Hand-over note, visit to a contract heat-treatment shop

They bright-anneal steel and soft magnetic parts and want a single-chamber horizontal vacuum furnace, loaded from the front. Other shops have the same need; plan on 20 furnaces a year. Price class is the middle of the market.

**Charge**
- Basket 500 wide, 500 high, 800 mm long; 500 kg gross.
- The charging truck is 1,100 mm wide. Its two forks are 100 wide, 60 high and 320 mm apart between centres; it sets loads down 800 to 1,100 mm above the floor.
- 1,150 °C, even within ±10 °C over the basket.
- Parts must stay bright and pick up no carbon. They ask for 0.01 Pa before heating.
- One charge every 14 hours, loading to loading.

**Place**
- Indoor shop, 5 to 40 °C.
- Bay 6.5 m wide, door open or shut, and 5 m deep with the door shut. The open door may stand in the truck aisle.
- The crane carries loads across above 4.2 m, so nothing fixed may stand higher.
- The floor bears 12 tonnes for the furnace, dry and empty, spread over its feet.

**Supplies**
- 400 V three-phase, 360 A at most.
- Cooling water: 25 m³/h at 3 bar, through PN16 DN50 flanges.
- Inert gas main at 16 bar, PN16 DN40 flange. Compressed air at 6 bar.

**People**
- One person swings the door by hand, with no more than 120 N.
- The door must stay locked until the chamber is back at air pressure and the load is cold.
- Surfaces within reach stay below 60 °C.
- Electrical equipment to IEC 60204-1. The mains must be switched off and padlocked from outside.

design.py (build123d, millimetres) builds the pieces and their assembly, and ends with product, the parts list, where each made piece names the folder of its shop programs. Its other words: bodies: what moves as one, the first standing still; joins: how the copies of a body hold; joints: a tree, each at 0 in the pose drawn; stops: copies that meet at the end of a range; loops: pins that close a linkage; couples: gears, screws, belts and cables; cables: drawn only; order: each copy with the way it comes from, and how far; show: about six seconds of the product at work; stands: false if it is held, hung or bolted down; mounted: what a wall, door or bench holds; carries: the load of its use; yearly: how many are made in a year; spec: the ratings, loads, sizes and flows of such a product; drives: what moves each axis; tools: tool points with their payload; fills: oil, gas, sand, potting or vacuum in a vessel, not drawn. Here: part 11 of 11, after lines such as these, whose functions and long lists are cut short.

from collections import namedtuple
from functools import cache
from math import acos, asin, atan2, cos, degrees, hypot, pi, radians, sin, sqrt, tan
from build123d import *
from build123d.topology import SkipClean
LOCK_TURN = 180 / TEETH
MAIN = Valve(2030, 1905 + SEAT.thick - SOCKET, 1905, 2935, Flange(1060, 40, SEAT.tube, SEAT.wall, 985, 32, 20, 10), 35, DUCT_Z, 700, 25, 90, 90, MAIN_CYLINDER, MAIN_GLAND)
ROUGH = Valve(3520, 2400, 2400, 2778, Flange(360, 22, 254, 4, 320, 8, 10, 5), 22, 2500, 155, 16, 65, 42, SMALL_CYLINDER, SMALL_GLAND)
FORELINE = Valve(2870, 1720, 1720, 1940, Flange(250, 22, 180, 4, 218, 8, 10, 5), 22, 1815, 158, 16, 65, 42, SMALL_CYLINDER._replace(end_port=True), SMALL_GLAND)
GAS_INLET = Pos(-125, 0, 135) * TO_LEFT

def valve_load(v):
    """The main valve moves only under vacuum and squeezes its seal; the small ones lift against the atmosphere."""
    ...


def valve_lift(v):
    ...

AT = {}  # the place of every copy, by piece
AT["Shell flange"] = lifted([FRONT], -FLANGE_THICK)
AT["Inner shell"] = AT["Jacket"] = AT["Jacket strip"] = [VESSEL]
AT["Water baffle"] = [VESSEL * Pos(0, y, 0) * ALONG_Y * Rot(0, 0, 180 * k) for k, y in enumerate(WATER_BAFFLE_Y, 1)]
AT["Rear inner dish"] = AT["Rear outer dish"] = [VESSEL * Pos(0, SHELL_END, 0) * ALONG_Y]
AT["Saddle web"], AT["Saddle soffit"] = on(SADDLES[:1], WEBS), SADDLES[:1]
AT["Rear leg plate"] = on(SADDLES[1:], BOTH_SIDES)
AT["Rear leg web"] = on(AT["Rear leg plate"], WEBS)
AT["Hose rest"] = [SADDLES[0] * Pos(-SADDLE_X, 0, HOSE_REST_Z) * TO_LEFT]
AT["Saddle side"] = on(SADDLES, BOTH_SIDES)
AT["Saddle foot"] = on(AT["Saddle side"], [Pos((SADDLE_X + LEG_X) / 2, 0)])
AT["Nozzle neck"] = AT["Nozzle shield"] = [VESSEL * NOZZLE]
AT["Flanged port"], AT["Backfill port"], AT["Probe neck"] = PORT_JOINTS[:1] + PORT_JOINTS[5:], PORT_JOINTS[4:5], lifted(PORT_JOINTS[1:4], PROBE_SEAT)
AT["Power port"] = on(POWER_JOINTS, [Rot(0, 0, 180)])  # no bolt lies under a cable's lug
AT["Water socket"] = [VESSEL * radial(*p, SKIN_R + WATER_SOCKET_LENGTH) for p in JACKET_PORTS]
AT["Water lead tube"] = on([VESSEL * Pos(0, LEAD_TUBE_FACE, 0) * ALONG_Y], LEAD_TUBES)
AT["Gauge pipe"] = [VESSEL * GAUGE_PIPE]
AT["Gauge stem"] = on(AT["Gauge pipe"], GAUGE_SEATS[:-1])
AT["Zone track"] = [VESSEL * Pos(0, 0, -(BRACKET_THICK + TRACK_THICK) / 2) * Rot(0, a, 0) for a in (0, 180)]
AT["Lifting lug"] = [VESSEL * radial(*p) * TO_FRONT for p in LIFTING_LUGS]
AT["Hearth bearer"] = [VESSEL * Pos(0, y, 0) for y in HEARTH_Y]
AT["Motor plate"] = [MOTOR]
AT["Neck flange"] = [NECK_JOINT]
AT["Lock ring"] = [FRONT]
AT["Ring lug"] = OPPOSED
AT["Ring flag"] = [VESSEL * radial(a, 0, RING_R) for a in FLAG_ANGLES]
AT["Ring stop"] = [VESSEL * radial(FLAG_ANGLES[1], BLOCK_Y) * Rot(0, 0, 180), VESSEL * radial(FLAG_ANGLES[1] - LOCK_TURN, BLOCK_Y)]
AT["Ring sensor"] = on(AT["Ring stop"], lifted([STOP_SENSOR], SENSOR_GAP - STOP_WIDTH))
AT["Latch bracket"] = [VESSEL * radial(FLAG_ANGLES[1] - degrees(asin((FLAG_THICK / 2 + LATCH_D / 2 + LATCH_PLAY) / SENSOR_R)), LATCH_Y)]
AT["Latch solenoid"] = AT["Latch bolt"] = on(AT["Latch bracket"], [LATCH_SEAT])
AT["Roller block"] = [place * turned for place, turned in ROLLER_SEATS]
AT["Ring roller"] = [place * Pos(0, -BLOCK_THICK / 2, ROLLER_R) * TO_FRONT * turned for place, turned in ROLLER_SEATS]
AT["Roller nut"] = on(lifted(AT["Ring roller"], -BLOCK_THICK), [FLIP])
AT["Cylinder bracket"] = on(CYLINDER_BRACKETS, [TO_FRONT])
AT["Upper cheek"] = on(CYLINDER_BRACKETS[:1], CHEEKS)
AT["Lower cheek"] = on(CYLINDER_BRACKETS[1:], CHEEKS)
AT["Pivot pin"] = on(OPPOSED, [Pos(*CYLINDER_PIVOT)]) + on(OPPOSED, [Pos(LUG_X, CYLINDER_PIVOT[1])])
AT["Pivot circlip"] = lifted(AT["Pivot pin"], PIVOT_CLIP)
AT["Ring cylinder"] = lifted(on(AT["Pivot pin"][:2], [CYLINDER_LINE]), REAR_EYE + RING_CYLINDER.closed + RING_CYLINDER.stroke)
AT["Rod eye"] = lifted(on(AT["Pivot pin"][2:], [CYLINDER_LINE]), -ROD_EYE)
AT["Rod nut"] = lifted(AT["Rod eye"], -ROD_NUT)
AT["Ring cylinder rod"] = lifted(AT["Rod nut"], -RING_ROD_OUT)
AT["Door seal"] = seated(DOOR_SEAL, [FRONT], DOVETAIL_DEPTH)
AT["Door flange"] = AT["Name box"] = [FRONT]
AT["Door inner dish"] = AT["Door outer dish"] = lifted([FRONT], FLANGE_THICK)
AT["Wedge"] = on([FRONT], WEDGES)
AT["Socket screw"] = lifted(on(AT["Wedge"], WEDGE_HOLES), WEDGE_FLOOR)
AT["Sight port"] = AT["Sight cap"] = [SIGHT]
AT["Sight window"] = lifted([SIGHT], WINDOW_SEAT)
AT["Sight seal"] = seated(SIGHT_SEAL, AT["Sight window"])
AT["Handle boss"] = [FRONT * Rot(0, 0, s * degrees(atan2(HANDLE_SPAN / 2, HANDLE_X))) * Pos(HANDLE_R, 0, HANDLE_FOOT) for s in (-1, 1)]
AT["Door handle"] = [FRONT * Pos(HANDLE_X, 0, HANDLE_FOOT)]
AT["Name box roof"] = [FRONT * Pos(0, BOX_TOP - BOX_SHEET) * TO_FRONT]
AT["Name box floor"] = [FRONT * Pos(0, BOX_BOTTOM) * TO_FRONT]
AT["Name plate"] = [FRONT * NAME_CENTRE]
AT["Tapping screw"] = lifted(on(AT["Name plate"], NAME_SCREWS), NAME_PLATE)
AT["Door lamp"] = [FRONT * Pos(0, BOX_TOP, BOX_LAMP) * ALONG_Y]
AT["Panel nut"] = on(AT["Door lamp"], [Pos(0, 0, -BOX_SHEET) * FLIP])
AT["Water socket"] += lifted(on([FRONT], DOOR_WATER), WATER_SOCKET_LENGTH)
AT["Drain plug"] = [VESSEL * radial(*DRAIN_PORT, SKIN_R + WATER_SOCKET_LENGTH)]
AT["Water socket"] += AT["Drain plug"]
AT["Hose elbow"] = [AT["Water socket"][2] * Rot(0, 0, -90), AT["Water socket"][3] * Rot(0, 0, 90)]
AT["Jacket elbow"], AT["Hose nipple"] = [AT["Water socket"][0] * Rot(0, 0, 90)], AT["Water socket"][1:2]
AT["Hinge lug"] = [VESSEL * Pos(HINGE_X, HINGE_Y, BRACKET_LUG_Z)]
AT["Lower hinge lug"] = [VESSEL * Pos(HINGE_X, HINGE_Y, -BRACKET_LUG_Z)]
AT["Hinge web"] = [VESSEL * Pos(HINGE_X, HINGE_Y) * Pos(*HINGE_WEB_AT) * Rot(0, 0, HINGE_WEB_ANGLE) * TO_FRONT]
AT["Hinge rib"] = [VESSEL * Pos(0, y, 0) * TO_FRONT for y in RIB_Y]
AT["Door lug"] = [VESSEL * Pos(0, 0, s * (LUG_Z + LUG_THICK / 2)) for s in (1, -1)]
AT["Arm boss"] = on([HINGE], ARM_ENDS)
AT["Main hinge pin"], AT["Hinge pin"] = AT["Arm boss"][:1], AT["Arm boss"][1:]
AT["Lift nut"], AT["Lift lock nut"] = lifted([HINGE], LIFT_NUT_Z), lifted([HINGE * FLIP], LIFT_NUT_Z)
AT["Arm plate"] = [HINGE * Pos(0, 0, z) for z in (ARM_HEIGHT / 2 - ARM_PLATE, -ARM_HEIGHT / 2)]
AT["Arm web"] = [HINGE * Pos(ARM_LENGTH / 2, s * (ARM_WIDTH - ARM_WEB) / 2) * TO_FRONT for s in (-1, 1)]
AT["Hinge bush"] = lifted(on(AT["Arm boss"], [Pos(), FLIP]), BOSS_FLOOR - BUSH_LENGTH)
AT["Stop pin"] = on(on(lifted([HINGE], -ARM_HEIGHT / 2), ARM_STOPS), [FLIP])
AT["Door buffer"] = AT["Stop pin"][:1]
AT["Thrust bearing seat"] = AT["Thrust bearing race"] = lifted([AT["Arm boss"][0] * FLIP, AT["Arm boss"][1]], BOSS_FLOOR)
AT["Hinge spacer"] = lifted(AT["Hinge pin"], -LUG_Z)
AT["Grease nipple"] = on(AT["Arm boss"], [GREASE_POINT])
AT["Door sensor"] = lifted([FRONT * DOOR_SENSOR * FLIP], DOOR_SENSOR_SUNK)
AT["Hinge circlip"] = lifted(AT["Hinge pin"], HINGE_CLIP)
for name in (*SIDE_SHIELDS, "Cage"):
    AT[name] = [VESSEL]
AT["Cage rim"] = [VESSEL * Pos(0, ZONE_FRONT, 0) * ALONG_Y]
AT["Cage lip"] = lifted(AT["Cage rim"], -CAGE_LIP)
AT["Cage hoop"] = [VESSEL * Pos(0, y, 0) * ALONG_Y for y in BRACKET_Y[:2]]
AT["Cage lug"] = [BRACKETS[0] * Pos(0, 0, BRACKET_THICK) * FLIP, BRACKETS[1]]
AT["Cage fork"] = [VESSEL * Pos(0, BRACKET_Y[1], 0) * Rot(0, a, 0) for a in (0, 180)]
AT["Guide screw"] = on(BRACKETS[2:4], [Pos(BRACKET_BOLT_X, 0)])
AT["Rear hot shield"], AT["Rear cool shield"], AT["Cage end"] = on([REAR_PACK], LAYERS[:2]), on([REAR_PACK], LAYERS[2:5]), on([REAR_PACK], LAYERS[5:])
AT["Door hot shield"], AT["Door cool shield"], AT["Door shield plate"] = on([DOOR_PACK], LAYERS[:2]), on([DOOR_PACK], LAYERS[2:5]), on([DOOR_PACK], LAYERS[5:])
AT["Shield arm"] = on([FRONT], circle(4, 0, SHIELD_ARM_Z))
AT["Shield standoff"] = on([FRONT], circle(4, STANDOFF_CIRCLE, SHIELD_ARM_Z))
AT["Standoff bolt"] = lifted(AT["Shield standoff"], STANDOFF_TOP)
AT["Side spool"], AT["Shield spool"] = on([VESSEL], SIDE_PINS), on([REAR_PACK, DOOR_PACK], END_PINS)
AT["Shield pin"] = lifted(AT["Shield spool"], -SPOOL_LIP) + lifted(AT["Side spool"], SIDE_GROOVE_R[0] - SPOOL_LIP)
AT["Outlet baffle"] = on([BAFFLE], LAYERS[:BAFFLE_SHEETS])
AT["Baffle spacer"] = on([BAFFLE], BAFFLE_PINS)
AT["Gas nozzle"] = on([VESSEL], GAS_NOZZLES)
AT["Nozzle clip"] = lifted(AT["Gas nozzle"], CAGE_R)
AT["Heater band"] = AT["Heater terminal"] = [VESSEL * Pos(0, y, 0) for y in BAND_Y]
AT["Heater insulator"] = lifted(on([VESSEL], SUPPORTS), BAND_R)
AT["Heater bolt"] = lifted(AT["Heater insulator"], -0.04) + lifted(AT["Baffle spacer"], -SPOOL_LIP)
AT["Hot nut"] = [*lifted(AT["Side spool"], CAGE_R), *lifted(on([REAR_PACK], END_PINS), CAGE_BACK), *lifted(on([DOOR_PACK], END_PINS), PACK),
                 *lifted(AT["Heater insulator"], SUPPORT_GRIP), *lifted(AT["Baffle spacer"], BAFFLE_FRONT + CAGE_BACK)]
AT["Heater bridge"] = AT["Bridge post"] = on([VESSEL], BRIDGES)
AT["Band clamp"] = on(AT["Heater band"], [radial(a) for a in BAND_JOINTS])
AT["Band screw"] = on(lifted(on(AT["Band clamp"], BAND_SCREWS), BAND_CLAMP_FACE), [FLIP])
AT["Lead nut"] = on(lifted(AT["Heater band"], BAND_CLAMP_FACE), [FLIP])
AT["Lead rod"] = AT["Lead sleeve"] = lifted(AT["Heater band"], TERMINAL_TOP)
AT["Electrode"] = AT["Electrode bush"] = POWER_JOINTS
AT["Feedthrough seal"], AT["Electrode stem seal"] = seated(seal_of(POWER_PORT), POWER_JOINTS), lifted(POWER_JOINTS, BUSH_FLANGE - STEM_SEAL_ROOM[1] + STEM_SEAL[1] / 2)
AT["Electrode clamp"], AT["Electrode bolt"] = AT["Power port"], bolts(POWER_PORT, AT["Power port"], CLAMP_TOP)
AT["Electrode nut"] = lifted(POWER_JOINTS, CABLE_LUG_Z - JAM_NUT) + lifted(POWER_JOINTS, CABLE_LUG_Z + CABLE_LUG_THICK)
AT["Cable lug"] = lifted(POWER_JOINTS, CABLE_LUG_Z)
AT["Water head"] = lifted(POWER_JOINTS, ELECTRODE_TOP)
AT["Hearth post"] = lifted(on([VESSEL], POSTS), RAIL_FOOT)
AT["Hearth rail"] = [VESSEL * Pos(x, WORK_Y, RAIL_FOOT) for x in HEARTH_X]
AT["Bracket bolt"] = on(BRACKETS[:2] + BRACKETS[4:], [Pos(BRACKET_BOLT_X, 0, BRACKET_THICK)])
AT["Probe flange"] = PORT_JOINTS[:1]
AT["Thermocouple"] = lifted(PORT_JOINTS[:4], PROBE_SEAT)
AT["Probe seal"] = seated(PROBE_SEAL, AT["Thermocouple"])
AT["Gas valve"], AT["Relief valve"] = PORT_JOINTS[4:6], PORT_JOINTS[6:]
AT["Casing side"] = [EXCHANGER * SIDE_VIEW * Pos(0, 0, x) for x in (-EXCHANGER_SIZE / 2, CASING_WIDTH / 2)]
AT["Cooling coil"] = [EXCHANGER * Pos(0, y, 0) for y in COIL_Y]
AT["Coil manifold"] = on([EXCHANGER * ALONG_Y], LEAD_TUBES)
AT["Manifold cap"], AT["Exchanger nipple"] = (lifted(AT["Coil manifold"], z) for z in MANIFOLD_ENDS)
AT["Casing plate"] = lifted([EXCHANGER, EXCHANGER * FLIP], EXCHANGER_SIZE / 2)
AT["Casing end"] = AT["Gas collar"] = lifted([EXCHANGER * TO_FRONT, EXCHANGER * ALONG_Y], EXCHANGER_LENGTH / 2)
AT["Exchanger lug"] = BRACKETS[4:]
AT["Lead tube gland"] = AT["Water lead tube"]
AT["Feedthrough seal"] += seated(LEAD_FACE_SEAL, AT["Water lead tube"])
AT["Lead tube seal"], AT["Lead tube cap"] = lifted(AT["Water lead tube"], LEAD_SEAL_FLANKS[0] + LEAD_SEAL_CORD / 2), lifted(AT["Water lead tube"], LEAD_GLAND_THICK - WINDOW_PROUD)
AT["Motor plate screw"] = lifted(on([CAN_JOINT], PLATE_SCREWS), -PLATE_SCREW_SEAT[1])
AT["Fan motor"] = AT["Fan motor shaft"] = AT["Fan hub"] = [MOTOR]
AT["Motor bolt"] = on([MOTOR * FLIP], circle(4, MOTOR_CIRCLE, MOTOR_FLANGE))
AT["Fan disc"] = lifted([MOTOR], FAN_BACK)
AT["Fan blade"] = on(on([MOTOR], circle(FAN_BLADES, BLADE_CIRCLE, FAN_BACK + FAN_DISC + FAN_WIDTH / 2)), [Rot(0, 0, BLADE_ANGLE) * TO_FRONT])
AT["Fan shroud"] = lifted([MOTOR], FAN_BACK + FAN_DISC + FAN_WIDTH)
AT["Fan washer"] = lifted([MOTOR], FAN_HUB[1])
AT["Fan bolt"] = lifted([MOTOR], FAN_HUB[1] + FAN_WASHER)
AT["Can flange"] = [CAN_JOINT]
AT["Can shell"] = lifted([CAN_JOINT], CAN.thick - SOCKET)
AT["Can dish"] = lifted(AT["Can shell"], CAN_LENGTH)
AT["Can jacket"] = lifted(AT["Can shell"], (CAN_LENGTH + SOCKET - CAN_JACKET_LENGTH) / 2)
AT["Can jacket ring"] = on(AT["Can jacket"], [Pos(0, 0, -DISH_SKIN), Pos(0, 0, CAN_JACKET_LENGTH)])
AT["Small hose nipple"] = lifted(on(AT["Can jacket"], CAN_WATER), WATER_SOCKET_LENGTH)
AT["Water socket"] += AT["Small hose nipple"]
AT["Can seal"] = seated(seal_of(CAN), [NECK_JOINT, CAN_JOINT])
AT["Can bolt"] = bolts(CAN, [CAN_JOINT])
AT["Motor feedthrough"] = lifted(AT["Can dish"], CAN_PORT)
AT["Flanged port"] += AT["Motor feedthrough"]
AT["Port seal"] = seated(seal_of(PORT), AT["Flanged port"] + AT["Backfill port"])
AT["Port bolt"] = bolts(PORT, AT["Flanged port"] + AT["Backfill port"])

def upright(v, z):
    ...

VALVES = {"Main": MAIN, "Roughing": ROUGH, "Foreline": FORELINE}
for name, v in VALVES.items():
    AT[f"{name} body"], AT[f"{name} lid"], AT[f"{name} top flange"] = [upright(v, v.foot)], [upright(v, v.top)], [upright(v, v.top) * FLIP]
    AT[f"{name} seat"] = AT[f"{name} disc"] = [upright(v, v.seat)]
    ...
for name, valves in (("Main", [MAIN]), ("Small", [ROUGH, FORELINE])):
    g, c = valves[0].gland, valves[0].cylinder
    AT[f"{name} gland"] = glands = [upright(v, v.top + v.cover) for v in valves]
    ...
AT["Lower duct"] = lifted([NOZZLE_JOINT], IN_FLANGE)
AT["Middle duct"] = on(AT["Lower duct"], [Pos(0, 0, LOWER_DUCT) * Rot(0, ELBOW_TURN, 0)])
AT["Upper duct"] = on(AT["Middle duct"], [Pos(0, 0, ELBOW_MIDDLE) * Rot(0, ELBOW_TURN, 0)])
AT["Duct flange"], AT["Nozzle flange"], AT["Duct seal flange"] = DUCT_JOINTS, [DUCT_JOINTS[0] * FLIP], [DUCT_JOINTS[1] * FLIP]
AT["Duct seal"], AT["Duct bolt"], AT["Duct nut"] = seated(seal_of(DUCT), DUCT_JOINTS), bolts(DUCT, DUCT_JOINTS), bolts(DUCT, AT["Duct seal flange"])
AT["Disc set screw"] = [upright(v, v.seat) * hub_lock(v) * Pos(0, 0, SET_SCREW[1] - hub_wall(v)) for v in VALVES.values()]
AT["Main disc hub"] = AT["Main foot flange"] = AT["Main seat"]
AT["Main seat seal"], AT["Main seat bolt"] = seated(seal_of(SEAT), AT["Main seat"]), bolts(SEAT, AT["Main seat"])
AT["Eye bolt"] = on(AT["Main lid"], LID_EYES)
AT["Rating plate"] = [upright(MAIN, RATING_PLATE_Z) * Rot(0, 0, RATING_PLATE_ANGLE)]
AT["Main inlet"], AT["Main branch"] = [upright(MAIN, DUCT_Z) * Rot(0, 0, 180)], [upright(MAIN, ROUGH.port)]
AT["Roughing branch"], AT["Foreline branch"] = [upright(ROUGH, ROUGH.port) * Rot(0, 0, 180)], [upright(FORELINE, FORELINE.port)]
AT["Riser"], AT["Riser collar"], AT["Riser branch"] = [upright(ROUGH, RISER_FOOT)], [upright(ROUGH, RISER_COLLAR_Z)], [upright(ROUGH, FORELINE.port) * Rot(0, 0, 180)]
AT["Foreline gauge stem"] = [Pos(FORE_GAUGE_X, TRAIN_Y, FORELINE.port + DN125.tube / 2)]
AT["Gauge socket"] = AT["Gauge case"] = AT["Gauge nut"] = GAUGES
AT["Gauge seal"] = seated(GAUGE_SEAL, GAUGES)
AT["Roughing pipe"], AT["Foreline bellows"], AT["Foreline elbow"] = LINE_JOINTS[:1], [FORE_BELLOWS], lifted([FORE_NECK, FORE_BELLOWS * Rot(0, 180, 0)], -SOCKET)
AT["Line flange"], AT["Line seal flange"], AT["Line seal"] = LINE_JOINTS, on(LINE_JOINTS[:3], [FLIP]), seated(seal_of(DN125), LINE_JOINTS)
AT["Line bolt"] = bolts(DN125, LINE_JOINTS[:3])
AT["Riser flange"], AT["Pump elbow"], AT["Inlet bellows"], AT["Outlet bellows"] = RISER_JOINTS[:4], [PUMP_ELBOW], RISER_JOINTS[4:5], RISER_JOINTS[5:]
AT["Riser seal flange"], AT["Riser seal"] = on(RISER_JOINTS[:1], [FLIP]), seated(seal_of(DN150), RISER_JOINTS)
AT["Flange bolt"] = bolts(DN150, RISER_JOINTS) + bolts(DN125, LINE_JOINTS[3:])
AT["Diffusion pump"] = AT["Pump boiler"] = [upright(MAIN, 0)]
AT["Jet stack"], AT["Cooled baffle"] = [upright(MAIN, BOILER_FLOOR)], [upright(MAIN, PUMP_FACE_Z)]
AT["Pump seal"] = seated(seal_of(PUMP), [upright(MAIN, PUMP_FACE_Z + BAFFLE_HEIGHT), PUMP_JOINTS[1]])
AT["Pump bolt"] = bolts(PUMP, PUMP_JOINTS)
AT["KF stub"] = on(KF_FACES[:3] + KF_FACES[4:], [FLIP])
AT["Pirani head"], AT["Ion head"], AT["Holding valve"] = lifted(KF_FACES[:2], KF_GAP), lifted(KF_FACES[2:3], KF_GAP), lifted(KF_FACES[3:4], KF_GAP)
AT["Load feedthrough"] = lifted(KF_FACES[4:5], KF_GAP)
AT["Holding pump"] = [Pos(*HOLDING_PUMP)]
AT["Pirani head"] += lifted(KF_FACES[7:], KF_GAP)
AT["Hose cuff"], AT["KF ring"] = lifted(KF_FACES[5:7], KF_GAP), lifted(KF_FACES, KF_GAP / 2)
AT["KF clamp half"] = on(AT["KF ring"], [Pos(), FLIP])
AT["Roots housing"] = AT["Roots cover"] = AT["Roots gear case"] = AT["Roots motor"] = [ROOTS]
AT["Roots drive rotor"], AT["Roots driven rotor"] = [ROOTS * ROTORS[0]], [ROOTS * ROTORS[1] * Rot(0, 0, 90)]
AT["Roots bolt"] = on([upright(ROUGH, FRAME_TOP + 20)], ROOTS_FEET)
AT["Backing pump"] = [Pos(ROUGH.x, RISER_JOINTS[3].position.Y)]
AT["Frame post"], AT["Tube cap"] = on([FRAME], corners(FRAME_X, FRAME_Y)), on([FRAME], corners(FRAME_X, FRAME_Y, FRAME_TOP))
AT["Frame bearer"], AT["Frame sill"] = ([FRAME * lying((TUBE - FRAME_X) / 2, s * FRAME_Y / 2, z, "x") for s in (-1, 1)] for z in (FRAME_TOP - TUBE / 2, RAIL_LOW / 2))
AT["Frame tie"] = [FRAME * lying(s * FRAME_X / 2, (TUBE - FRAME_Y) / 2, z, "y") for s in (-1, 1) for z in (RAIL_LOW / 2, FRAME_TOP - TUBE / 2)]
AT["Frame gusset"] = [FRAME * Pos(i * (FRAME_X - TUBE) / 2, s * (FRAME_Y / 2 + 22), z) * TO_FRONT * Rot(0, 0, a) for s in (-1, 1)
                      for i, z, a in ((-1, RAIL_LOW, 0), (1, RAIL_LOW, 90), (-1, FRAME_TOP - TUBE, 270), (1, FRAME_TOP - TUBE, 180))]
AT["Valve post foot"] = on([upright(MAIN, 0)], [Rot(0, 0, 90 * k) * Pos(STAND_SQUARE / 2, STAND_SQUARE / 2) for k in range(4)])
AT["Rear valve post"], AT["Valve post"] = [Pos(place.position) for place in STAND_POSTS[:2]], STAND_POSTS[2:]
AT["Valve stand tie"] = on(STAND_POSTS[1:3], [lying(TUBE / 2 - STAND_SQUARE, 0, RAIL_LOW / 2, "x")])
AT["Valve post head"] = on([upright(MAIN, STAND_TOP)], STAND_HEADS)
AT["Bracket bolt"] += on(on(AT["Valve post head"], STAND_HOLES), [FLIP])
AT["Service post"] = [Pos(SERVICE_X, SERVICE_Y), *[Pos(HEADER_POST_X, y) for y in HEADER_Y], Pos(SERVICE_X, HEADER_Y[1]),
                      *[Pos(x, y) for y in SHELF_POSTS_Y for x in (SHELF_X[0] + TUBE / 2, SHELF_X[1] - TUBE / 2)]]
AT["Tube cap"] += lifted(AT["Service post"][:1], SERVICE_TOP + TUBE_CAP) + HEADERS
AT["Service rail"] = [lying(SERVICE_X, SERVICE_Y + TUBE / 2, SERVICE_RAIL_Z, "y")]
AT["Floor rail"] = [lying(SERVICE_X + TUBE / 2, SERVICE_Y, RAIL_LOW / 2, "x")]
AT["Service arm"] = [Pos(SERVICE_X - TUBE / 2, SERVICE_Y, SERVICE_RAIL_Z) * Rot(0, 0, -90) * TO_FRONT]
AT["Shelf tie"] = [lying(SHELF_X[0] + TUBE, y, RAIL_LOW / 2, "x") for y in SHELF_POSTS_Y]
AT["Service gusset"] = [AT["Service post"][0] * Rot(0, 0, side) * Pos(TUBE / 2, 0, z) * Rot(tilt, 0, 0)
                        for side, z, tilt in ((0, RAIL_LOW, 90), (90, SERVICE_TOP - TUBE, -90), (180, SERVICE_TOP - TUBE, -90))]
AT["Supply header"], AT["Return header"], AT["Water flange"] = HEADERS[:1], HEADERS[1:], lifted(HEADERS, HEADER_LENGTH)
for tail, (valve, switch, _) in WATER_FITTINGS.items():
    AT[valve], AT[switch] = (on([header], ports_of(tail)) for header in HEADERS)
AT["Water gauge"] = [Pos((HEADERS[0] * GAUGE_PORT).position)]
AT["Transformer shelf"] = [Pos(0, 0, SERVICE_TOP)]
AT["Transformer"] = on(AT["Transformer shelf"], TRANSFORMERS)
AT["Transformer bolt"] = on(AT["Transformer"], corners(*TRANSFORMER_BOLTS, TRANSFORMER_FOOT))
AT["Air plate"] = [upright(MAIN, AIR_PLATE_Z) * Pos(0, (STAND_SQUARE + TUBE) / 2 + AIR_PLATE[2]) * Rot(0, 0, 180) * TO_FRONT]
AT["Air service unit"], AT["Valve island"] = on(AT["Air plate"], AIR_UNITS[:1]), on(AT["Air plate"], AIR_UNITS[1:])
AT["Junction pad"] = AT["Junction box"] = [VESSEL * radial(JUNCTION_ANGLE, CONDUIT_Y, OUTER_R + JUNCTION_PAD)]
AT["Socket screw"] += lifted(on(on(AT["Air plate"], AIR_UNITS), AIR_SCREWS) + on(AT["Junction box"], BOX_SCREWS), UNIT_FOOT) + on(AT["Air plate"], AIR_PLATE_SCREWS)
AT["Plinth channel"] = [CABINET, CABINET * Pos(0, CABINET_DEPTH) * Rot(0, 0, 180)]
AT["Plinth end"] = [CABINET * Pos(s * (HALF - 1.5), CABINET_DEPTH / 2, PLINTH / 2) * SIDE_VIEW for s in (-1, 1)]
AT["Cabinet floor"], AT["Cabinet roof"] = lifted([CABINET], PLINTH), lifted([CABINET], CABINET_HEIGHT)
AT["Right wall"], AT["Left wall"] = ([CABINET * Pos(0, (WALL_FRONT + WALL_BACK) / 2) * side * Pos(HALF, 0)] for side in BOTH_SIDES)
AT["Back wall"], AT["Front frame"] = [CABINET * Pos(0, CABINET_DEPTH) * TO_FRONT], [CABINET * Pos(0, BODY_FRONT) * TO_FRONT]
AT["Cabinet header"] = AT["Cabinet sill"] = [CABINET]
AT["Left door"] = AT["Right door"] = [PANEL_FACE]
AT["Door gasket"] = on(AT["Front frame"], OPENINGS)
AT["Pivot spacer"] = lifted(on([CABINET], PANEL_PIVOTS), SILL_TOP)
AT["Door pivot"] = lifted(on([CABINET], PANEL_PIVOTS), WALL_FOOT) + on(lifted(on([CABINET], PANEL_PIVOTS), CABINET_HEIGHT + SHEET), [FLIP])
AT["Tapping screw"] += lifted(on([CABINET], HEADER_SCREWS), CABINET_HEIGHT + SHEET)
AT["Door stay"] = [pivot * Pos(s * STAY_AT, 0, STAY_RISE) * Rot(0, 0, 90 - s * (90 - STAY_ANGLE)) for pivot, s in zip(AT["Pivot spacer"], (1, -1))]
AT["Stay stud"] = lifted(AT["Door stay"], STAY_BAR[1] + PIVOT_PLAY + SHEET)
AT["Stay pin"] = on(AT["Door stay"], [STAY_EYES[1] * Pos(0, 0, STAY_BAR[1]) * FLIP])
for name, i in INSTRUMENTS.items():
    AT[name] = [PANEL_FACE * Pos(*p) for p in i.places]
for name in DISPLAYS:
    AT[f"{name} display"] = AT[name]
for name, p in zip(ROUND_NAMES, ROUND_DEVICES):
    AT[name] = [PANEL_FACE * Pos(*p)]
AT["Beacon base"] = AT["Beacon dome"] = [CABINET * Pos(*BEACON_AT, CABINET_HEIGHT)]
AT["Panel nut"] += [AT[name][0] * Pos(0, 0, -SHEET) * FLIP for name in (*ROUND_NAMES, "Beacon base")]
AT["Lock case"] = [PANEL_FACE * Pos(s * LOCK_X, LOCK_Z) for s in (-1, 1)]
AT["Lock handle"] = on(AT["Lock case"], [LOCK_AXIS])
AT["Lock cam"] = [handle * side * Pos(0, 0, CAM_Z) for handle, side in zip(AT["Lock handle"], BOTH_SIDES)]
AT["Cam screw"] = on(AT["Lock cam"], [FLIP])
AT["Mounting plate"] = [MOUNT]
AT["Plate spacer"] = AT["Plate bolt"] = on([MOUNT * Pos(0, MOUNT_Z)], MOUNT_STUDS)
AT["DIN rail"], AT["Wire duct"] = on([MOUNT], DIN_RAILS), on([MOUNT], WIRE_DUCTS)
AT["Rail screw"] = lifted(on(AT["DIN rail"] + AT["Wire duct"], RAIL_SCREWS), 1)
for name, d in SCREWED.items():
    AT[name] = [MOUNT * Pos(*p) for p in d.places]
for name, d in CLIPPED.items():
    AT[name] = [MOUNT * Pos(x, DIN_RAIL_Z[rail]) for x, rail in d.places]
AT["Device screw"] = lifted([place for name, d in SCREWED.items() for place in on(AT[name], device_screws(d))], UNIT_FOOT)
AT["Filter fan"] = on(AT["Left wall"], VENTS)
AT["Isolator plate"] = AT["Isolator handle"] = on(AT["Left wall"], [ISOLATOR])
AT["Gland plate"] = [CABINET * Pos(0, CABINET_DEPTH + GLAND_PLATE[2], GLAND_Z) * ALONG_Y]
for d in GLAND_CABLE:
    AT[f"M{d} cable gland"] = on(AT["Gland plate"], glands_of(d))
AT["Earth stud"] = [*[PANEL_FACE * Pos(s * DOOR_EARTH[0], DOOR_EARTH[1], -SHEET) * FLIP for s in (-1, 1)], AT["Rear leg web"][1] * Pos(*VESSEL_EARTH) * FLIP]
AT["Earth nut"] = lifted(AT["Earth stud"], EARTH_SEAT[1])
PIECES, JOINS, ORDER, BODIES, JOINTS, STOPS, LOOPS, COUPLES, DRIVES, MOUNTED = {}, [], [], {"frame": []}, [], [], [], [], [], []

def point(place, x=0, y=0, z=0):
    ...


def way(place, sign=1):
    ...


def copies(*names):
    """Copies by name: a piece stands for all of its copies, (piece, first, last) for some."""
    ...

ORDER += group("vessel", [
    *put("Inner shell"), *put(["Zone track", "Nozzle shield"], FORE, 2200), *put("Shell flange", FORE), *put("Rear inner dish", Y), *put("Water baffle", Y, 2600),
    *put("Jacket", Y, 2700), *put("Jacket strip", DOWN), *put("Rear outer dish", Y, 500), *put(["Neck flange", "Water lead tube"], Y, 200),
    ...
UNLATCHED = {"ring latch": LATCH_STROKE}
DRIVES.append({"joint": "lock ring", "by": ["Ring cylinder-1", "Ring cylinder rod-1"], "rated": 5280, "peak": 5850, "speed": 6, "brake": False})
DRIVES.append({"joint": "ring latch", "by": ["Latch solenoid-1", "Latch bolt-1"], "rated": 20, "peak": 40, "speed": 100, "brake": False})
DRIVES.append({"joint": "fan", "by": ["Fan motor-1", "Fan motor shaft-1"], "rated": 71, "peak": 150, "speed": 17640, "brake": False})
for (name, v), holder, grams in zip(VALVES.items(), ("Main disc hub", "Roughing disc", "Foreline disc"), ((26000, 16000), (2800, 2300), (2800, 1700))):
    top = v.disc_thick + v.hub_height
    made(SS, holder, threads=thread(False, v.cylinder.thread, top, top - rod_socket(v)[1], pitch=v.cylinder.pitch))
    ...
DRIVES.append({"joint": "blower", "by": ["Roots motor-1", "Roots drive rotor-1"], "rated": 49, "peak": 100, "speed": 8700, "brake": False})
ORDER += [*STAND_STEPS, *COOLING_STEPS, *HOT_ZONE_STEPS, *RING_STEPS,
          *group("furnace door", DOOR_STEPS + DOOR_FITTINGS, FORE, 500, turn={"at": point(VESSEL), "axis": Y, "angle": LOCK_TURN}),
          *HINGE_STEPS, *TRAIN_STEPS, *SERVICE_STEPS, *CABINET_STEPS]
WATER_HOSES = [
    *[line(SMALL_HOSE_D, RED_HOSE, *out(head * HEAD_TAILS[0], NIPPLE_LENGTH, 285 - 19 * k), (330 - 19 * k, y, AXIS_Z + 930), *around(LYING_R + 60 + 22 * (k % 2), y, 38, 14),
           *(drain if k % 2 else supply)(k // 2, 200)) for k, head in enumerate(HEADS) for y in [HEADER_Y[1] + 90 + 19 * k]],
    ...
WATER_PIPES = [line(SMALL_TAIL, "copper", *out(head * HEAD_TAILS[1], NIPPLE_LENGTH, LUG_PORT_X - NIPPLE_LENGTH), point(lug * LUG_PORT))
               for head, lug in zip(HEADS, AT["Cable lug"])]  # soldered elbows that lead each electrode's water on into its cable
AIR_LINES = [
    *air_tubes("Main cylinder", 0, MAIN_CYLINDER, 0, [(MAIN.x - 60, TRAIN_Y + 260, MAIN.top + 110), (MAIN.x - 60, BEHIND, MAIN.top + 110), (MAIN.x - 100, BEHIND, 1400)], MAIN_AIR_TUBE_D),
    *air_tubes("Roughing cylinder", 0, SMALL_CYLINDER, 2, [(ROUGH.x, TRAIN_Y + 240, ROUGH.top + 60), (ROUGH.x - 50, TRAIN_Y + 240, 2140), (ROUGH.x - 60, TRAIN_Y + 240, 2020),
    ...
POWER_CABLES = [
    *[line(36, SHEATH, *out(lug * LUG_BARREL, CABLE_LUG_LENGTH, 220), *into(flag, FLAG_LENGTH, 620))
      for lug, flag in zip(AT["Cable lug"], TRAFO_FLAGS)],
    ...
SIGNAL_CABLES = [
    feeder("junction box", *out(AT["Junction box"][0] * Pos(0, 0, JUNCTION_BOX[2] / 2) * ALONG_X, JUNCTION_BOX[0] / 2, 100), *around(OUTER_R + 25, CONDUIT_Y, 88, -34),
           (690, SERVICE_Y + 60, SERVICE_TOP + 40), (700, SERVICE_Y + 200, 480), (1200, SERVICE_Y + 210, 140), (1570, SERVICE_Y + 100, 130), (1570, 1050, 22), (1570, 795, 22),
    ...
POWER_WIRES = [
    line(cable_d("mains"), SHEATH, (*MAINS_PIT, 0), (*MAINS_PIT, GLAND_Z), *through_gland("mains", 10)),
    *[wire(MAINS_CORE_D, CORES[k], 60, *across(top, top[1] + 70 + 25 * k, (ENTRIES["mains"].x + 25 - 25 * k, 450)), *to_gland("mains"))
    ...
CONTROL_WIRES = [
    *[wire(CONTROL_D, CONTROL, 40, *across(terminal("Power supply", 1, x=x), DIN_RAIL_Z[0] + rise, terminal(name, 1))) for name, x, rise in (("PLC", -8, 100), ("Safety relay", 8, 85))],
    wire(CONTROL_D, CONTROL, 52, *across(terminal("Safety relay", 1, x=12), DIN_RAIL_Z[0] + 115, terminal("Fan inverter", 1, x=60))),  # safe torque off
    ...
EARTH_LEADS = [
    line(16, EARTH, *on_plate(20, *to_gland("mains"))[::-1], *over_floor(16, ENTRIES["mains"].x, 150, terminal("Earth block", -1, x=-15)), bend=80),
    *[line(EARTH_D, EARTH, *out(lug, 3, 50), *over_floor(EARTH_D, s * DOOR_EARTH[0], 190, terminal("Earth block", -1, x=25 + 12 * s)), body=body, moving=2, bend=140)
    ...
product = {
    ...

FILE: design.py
    # Mains: 3 x 400 V, 320 A from the works' supply to the 400 A main breaker. Every cable enters the cabinet by the gland of its name.
    #   The breaker is switched off and padlocked from outside; the doors open only by key, and every terminal behind them is finger-safe (IEC 60204-1, 5.3 and 6.2.2 a).
    # Heating: contactor, three thyristor controllers, each between two phases and limited to 125 A (cold bands have an eighth of their hot resistance),
    #   by each zone's cable to its transformer; 25 V, 2000 A by six water-cooled cables to the electrodes; two bands in series a zone.
    #   The contactor's coil takes 650 VA to close; it has 230 V from the control transformer (250 VA, 850 for a short time, one pole earthed) through the heat relay.
    #   In series with that relay's coil: safety relay, limit controller, door and ring sensors, water gauge, the nine flow switches, and a vacuum meter relay that is closed only under 1 mbar.
    # Six breakers on the rail: power supply and control transformer; fan (inverter, 42 A and the thermistor pair through the feedthrough to the motor's terminal box); and, with a contactor each,
    #   pump boiler 15 A (only while the backing gauge reads under 0.4 mbar and water flows), holding pump 1.5 A, blower 15 A, backing pump 11 A.
    #   The blower has no bypass: its contactor closes only through a vacuum meter relay, under 15 mbar at the riser gauge, and the PLC stops it before the roughing valve opens.
    # Stop button: by its two channels the safety relay, without the PLC, drops the heater contactor, the inverter's safe-torque-off inputs, the common of the four
    #   pump contactors' coils and the air dump valve. The ring then stands, the gas valves spring shut and the discs sink onto their seats through their flow controls.
    #   The door and ring sensors lie in the safe-torque-off loop too, so the fan runs only behind a locked door.
    # Ring latch: its spring locks; its coil is fed through contact gauges that close only within 20 mbar of the air, with the door shut, the vent valve open and both load thermocouples under 45 C.
    #   The PLC switches the pump contactors; by way of the terminal row the zone controllers set the thyristors and the PLC the inverter.
    #   The junction box serves four fixed and two load thermocouples, the door and ring sensors, the ring latch, the contact gauges and the door lamp;
    #   the valve island's inputs take the cylinders' reed switches and the foreline gauge, and two cores of its cable the loop of water gauge and flow switches;
    #   the dump valve and each vacuum gauge have a cable of their own.
    # Earth: the mains cable's core ends on the earth block, which bonds plate and cabinet; leads run to a stud on each door and on the vessel,
    #   and every motor, boiler and transformer cable has its earth core.
    # Air: 6 bar from the works' main, service unit and valve island to five cylinders, two gas valves and the holding valve.
    # Water: 3 bar, 22 m3/h; nine branches, each with a valve and a flow switch: one for each zone (electrode, cable, the transformer's hollow secondary, second cable, second electrode),
    #   jacket, door, the transformers' cores, motor can, baffle with diffusion and backing pump, and the exchanger, whose 10 m3/h warm by 19 K at 217 kW.
    "cables": WATER_HOSES + WATER_PIPES + AIR_LINES + POWER_CABLES + SIGNAL_CABLES + POWER_WIRES + CONTROL_WIRES + EARTH_LEADS,
    "order": ORDER,
    "show": [{"move": {"roughing valve": valve_lift(ROUGH), "blower": 180}, "seconds": 0.7},
             {"move": {"roughing valve": 0, "foreline valve": valve_lift(FORELINE), "main valve": valve_lift(MAIN), "blower": 360}, "seconds": 0.9},
             {"move": {"main valve": 0}, "seconds": 0.6}, {"move": {"fan": 360}, "seconds": 0.6, "steady": True},
             {"move": UNLATCHED, "seconds": 0.2}, {"move": {"lock ring": LOCK_TURN}, "seconds": 1}, {"move": {"door swing": 95}, "seconds": 2}],
    "spec": {
        "grams": 8700000,
        "size": [5280, 4265, 3750], "volts": 400, "watts": 185000,
        "hot": {**{name: 1400 for name in copies("Heater band")}, "Pump boiler-1": 240},
        "mates": [*[[name, "PN16 flange 50", point(p, z=20), way(p)] for name, p in zip(copies("Water flange"), AT["Water flange"])],
                  *[[name, "PN16 flange 40", point(p * GAS_INLET), way(p * GAS_INLET)] for name, p in zip(copies("Gas valve"), AT["Gas valve"])]],
        "work": [{"drive": drive["joint"], "by": "fluid", "out": drive["joint"], "travel": valve_lift(v), "newtons": valve_load(v), "rated": drive["rated"]}
                 for name, v in VALVES.items() for drive in DRIVES if drive["joint"] == f"{name.lower()} valve"],
        "loads": [{"in": "Inner shell-1", "bar": 1.2},  # under vacuum it bears 4 bar from outside instead, and buckles at 11
                  {"in": "Jacket-1", "bar": 3}, {"in": "Can jacket-1", "bar": 3}, {"in": "Supply header-1", "bar": 3}, {"in": "Coil manifold-1", "bar": 4},
                  *[{"in": name, "bar": 6} for name in copies("Ring cylinder", *[f"{valve} cylinder" for valve in VALVES])]],
        "flows": [{"of": "air", "bar": 1, "in": point(upright(v, v.seat + 60), y=v.disc / 2 - 20), "out": point(upright(v, v.seat - 30)),
                   "open": {f"{name.lower()} valve": valve_lift(v)}, "shut": {f"{name.lower()} valve": 0}} for name, v in VALVES.items()],
    },
}
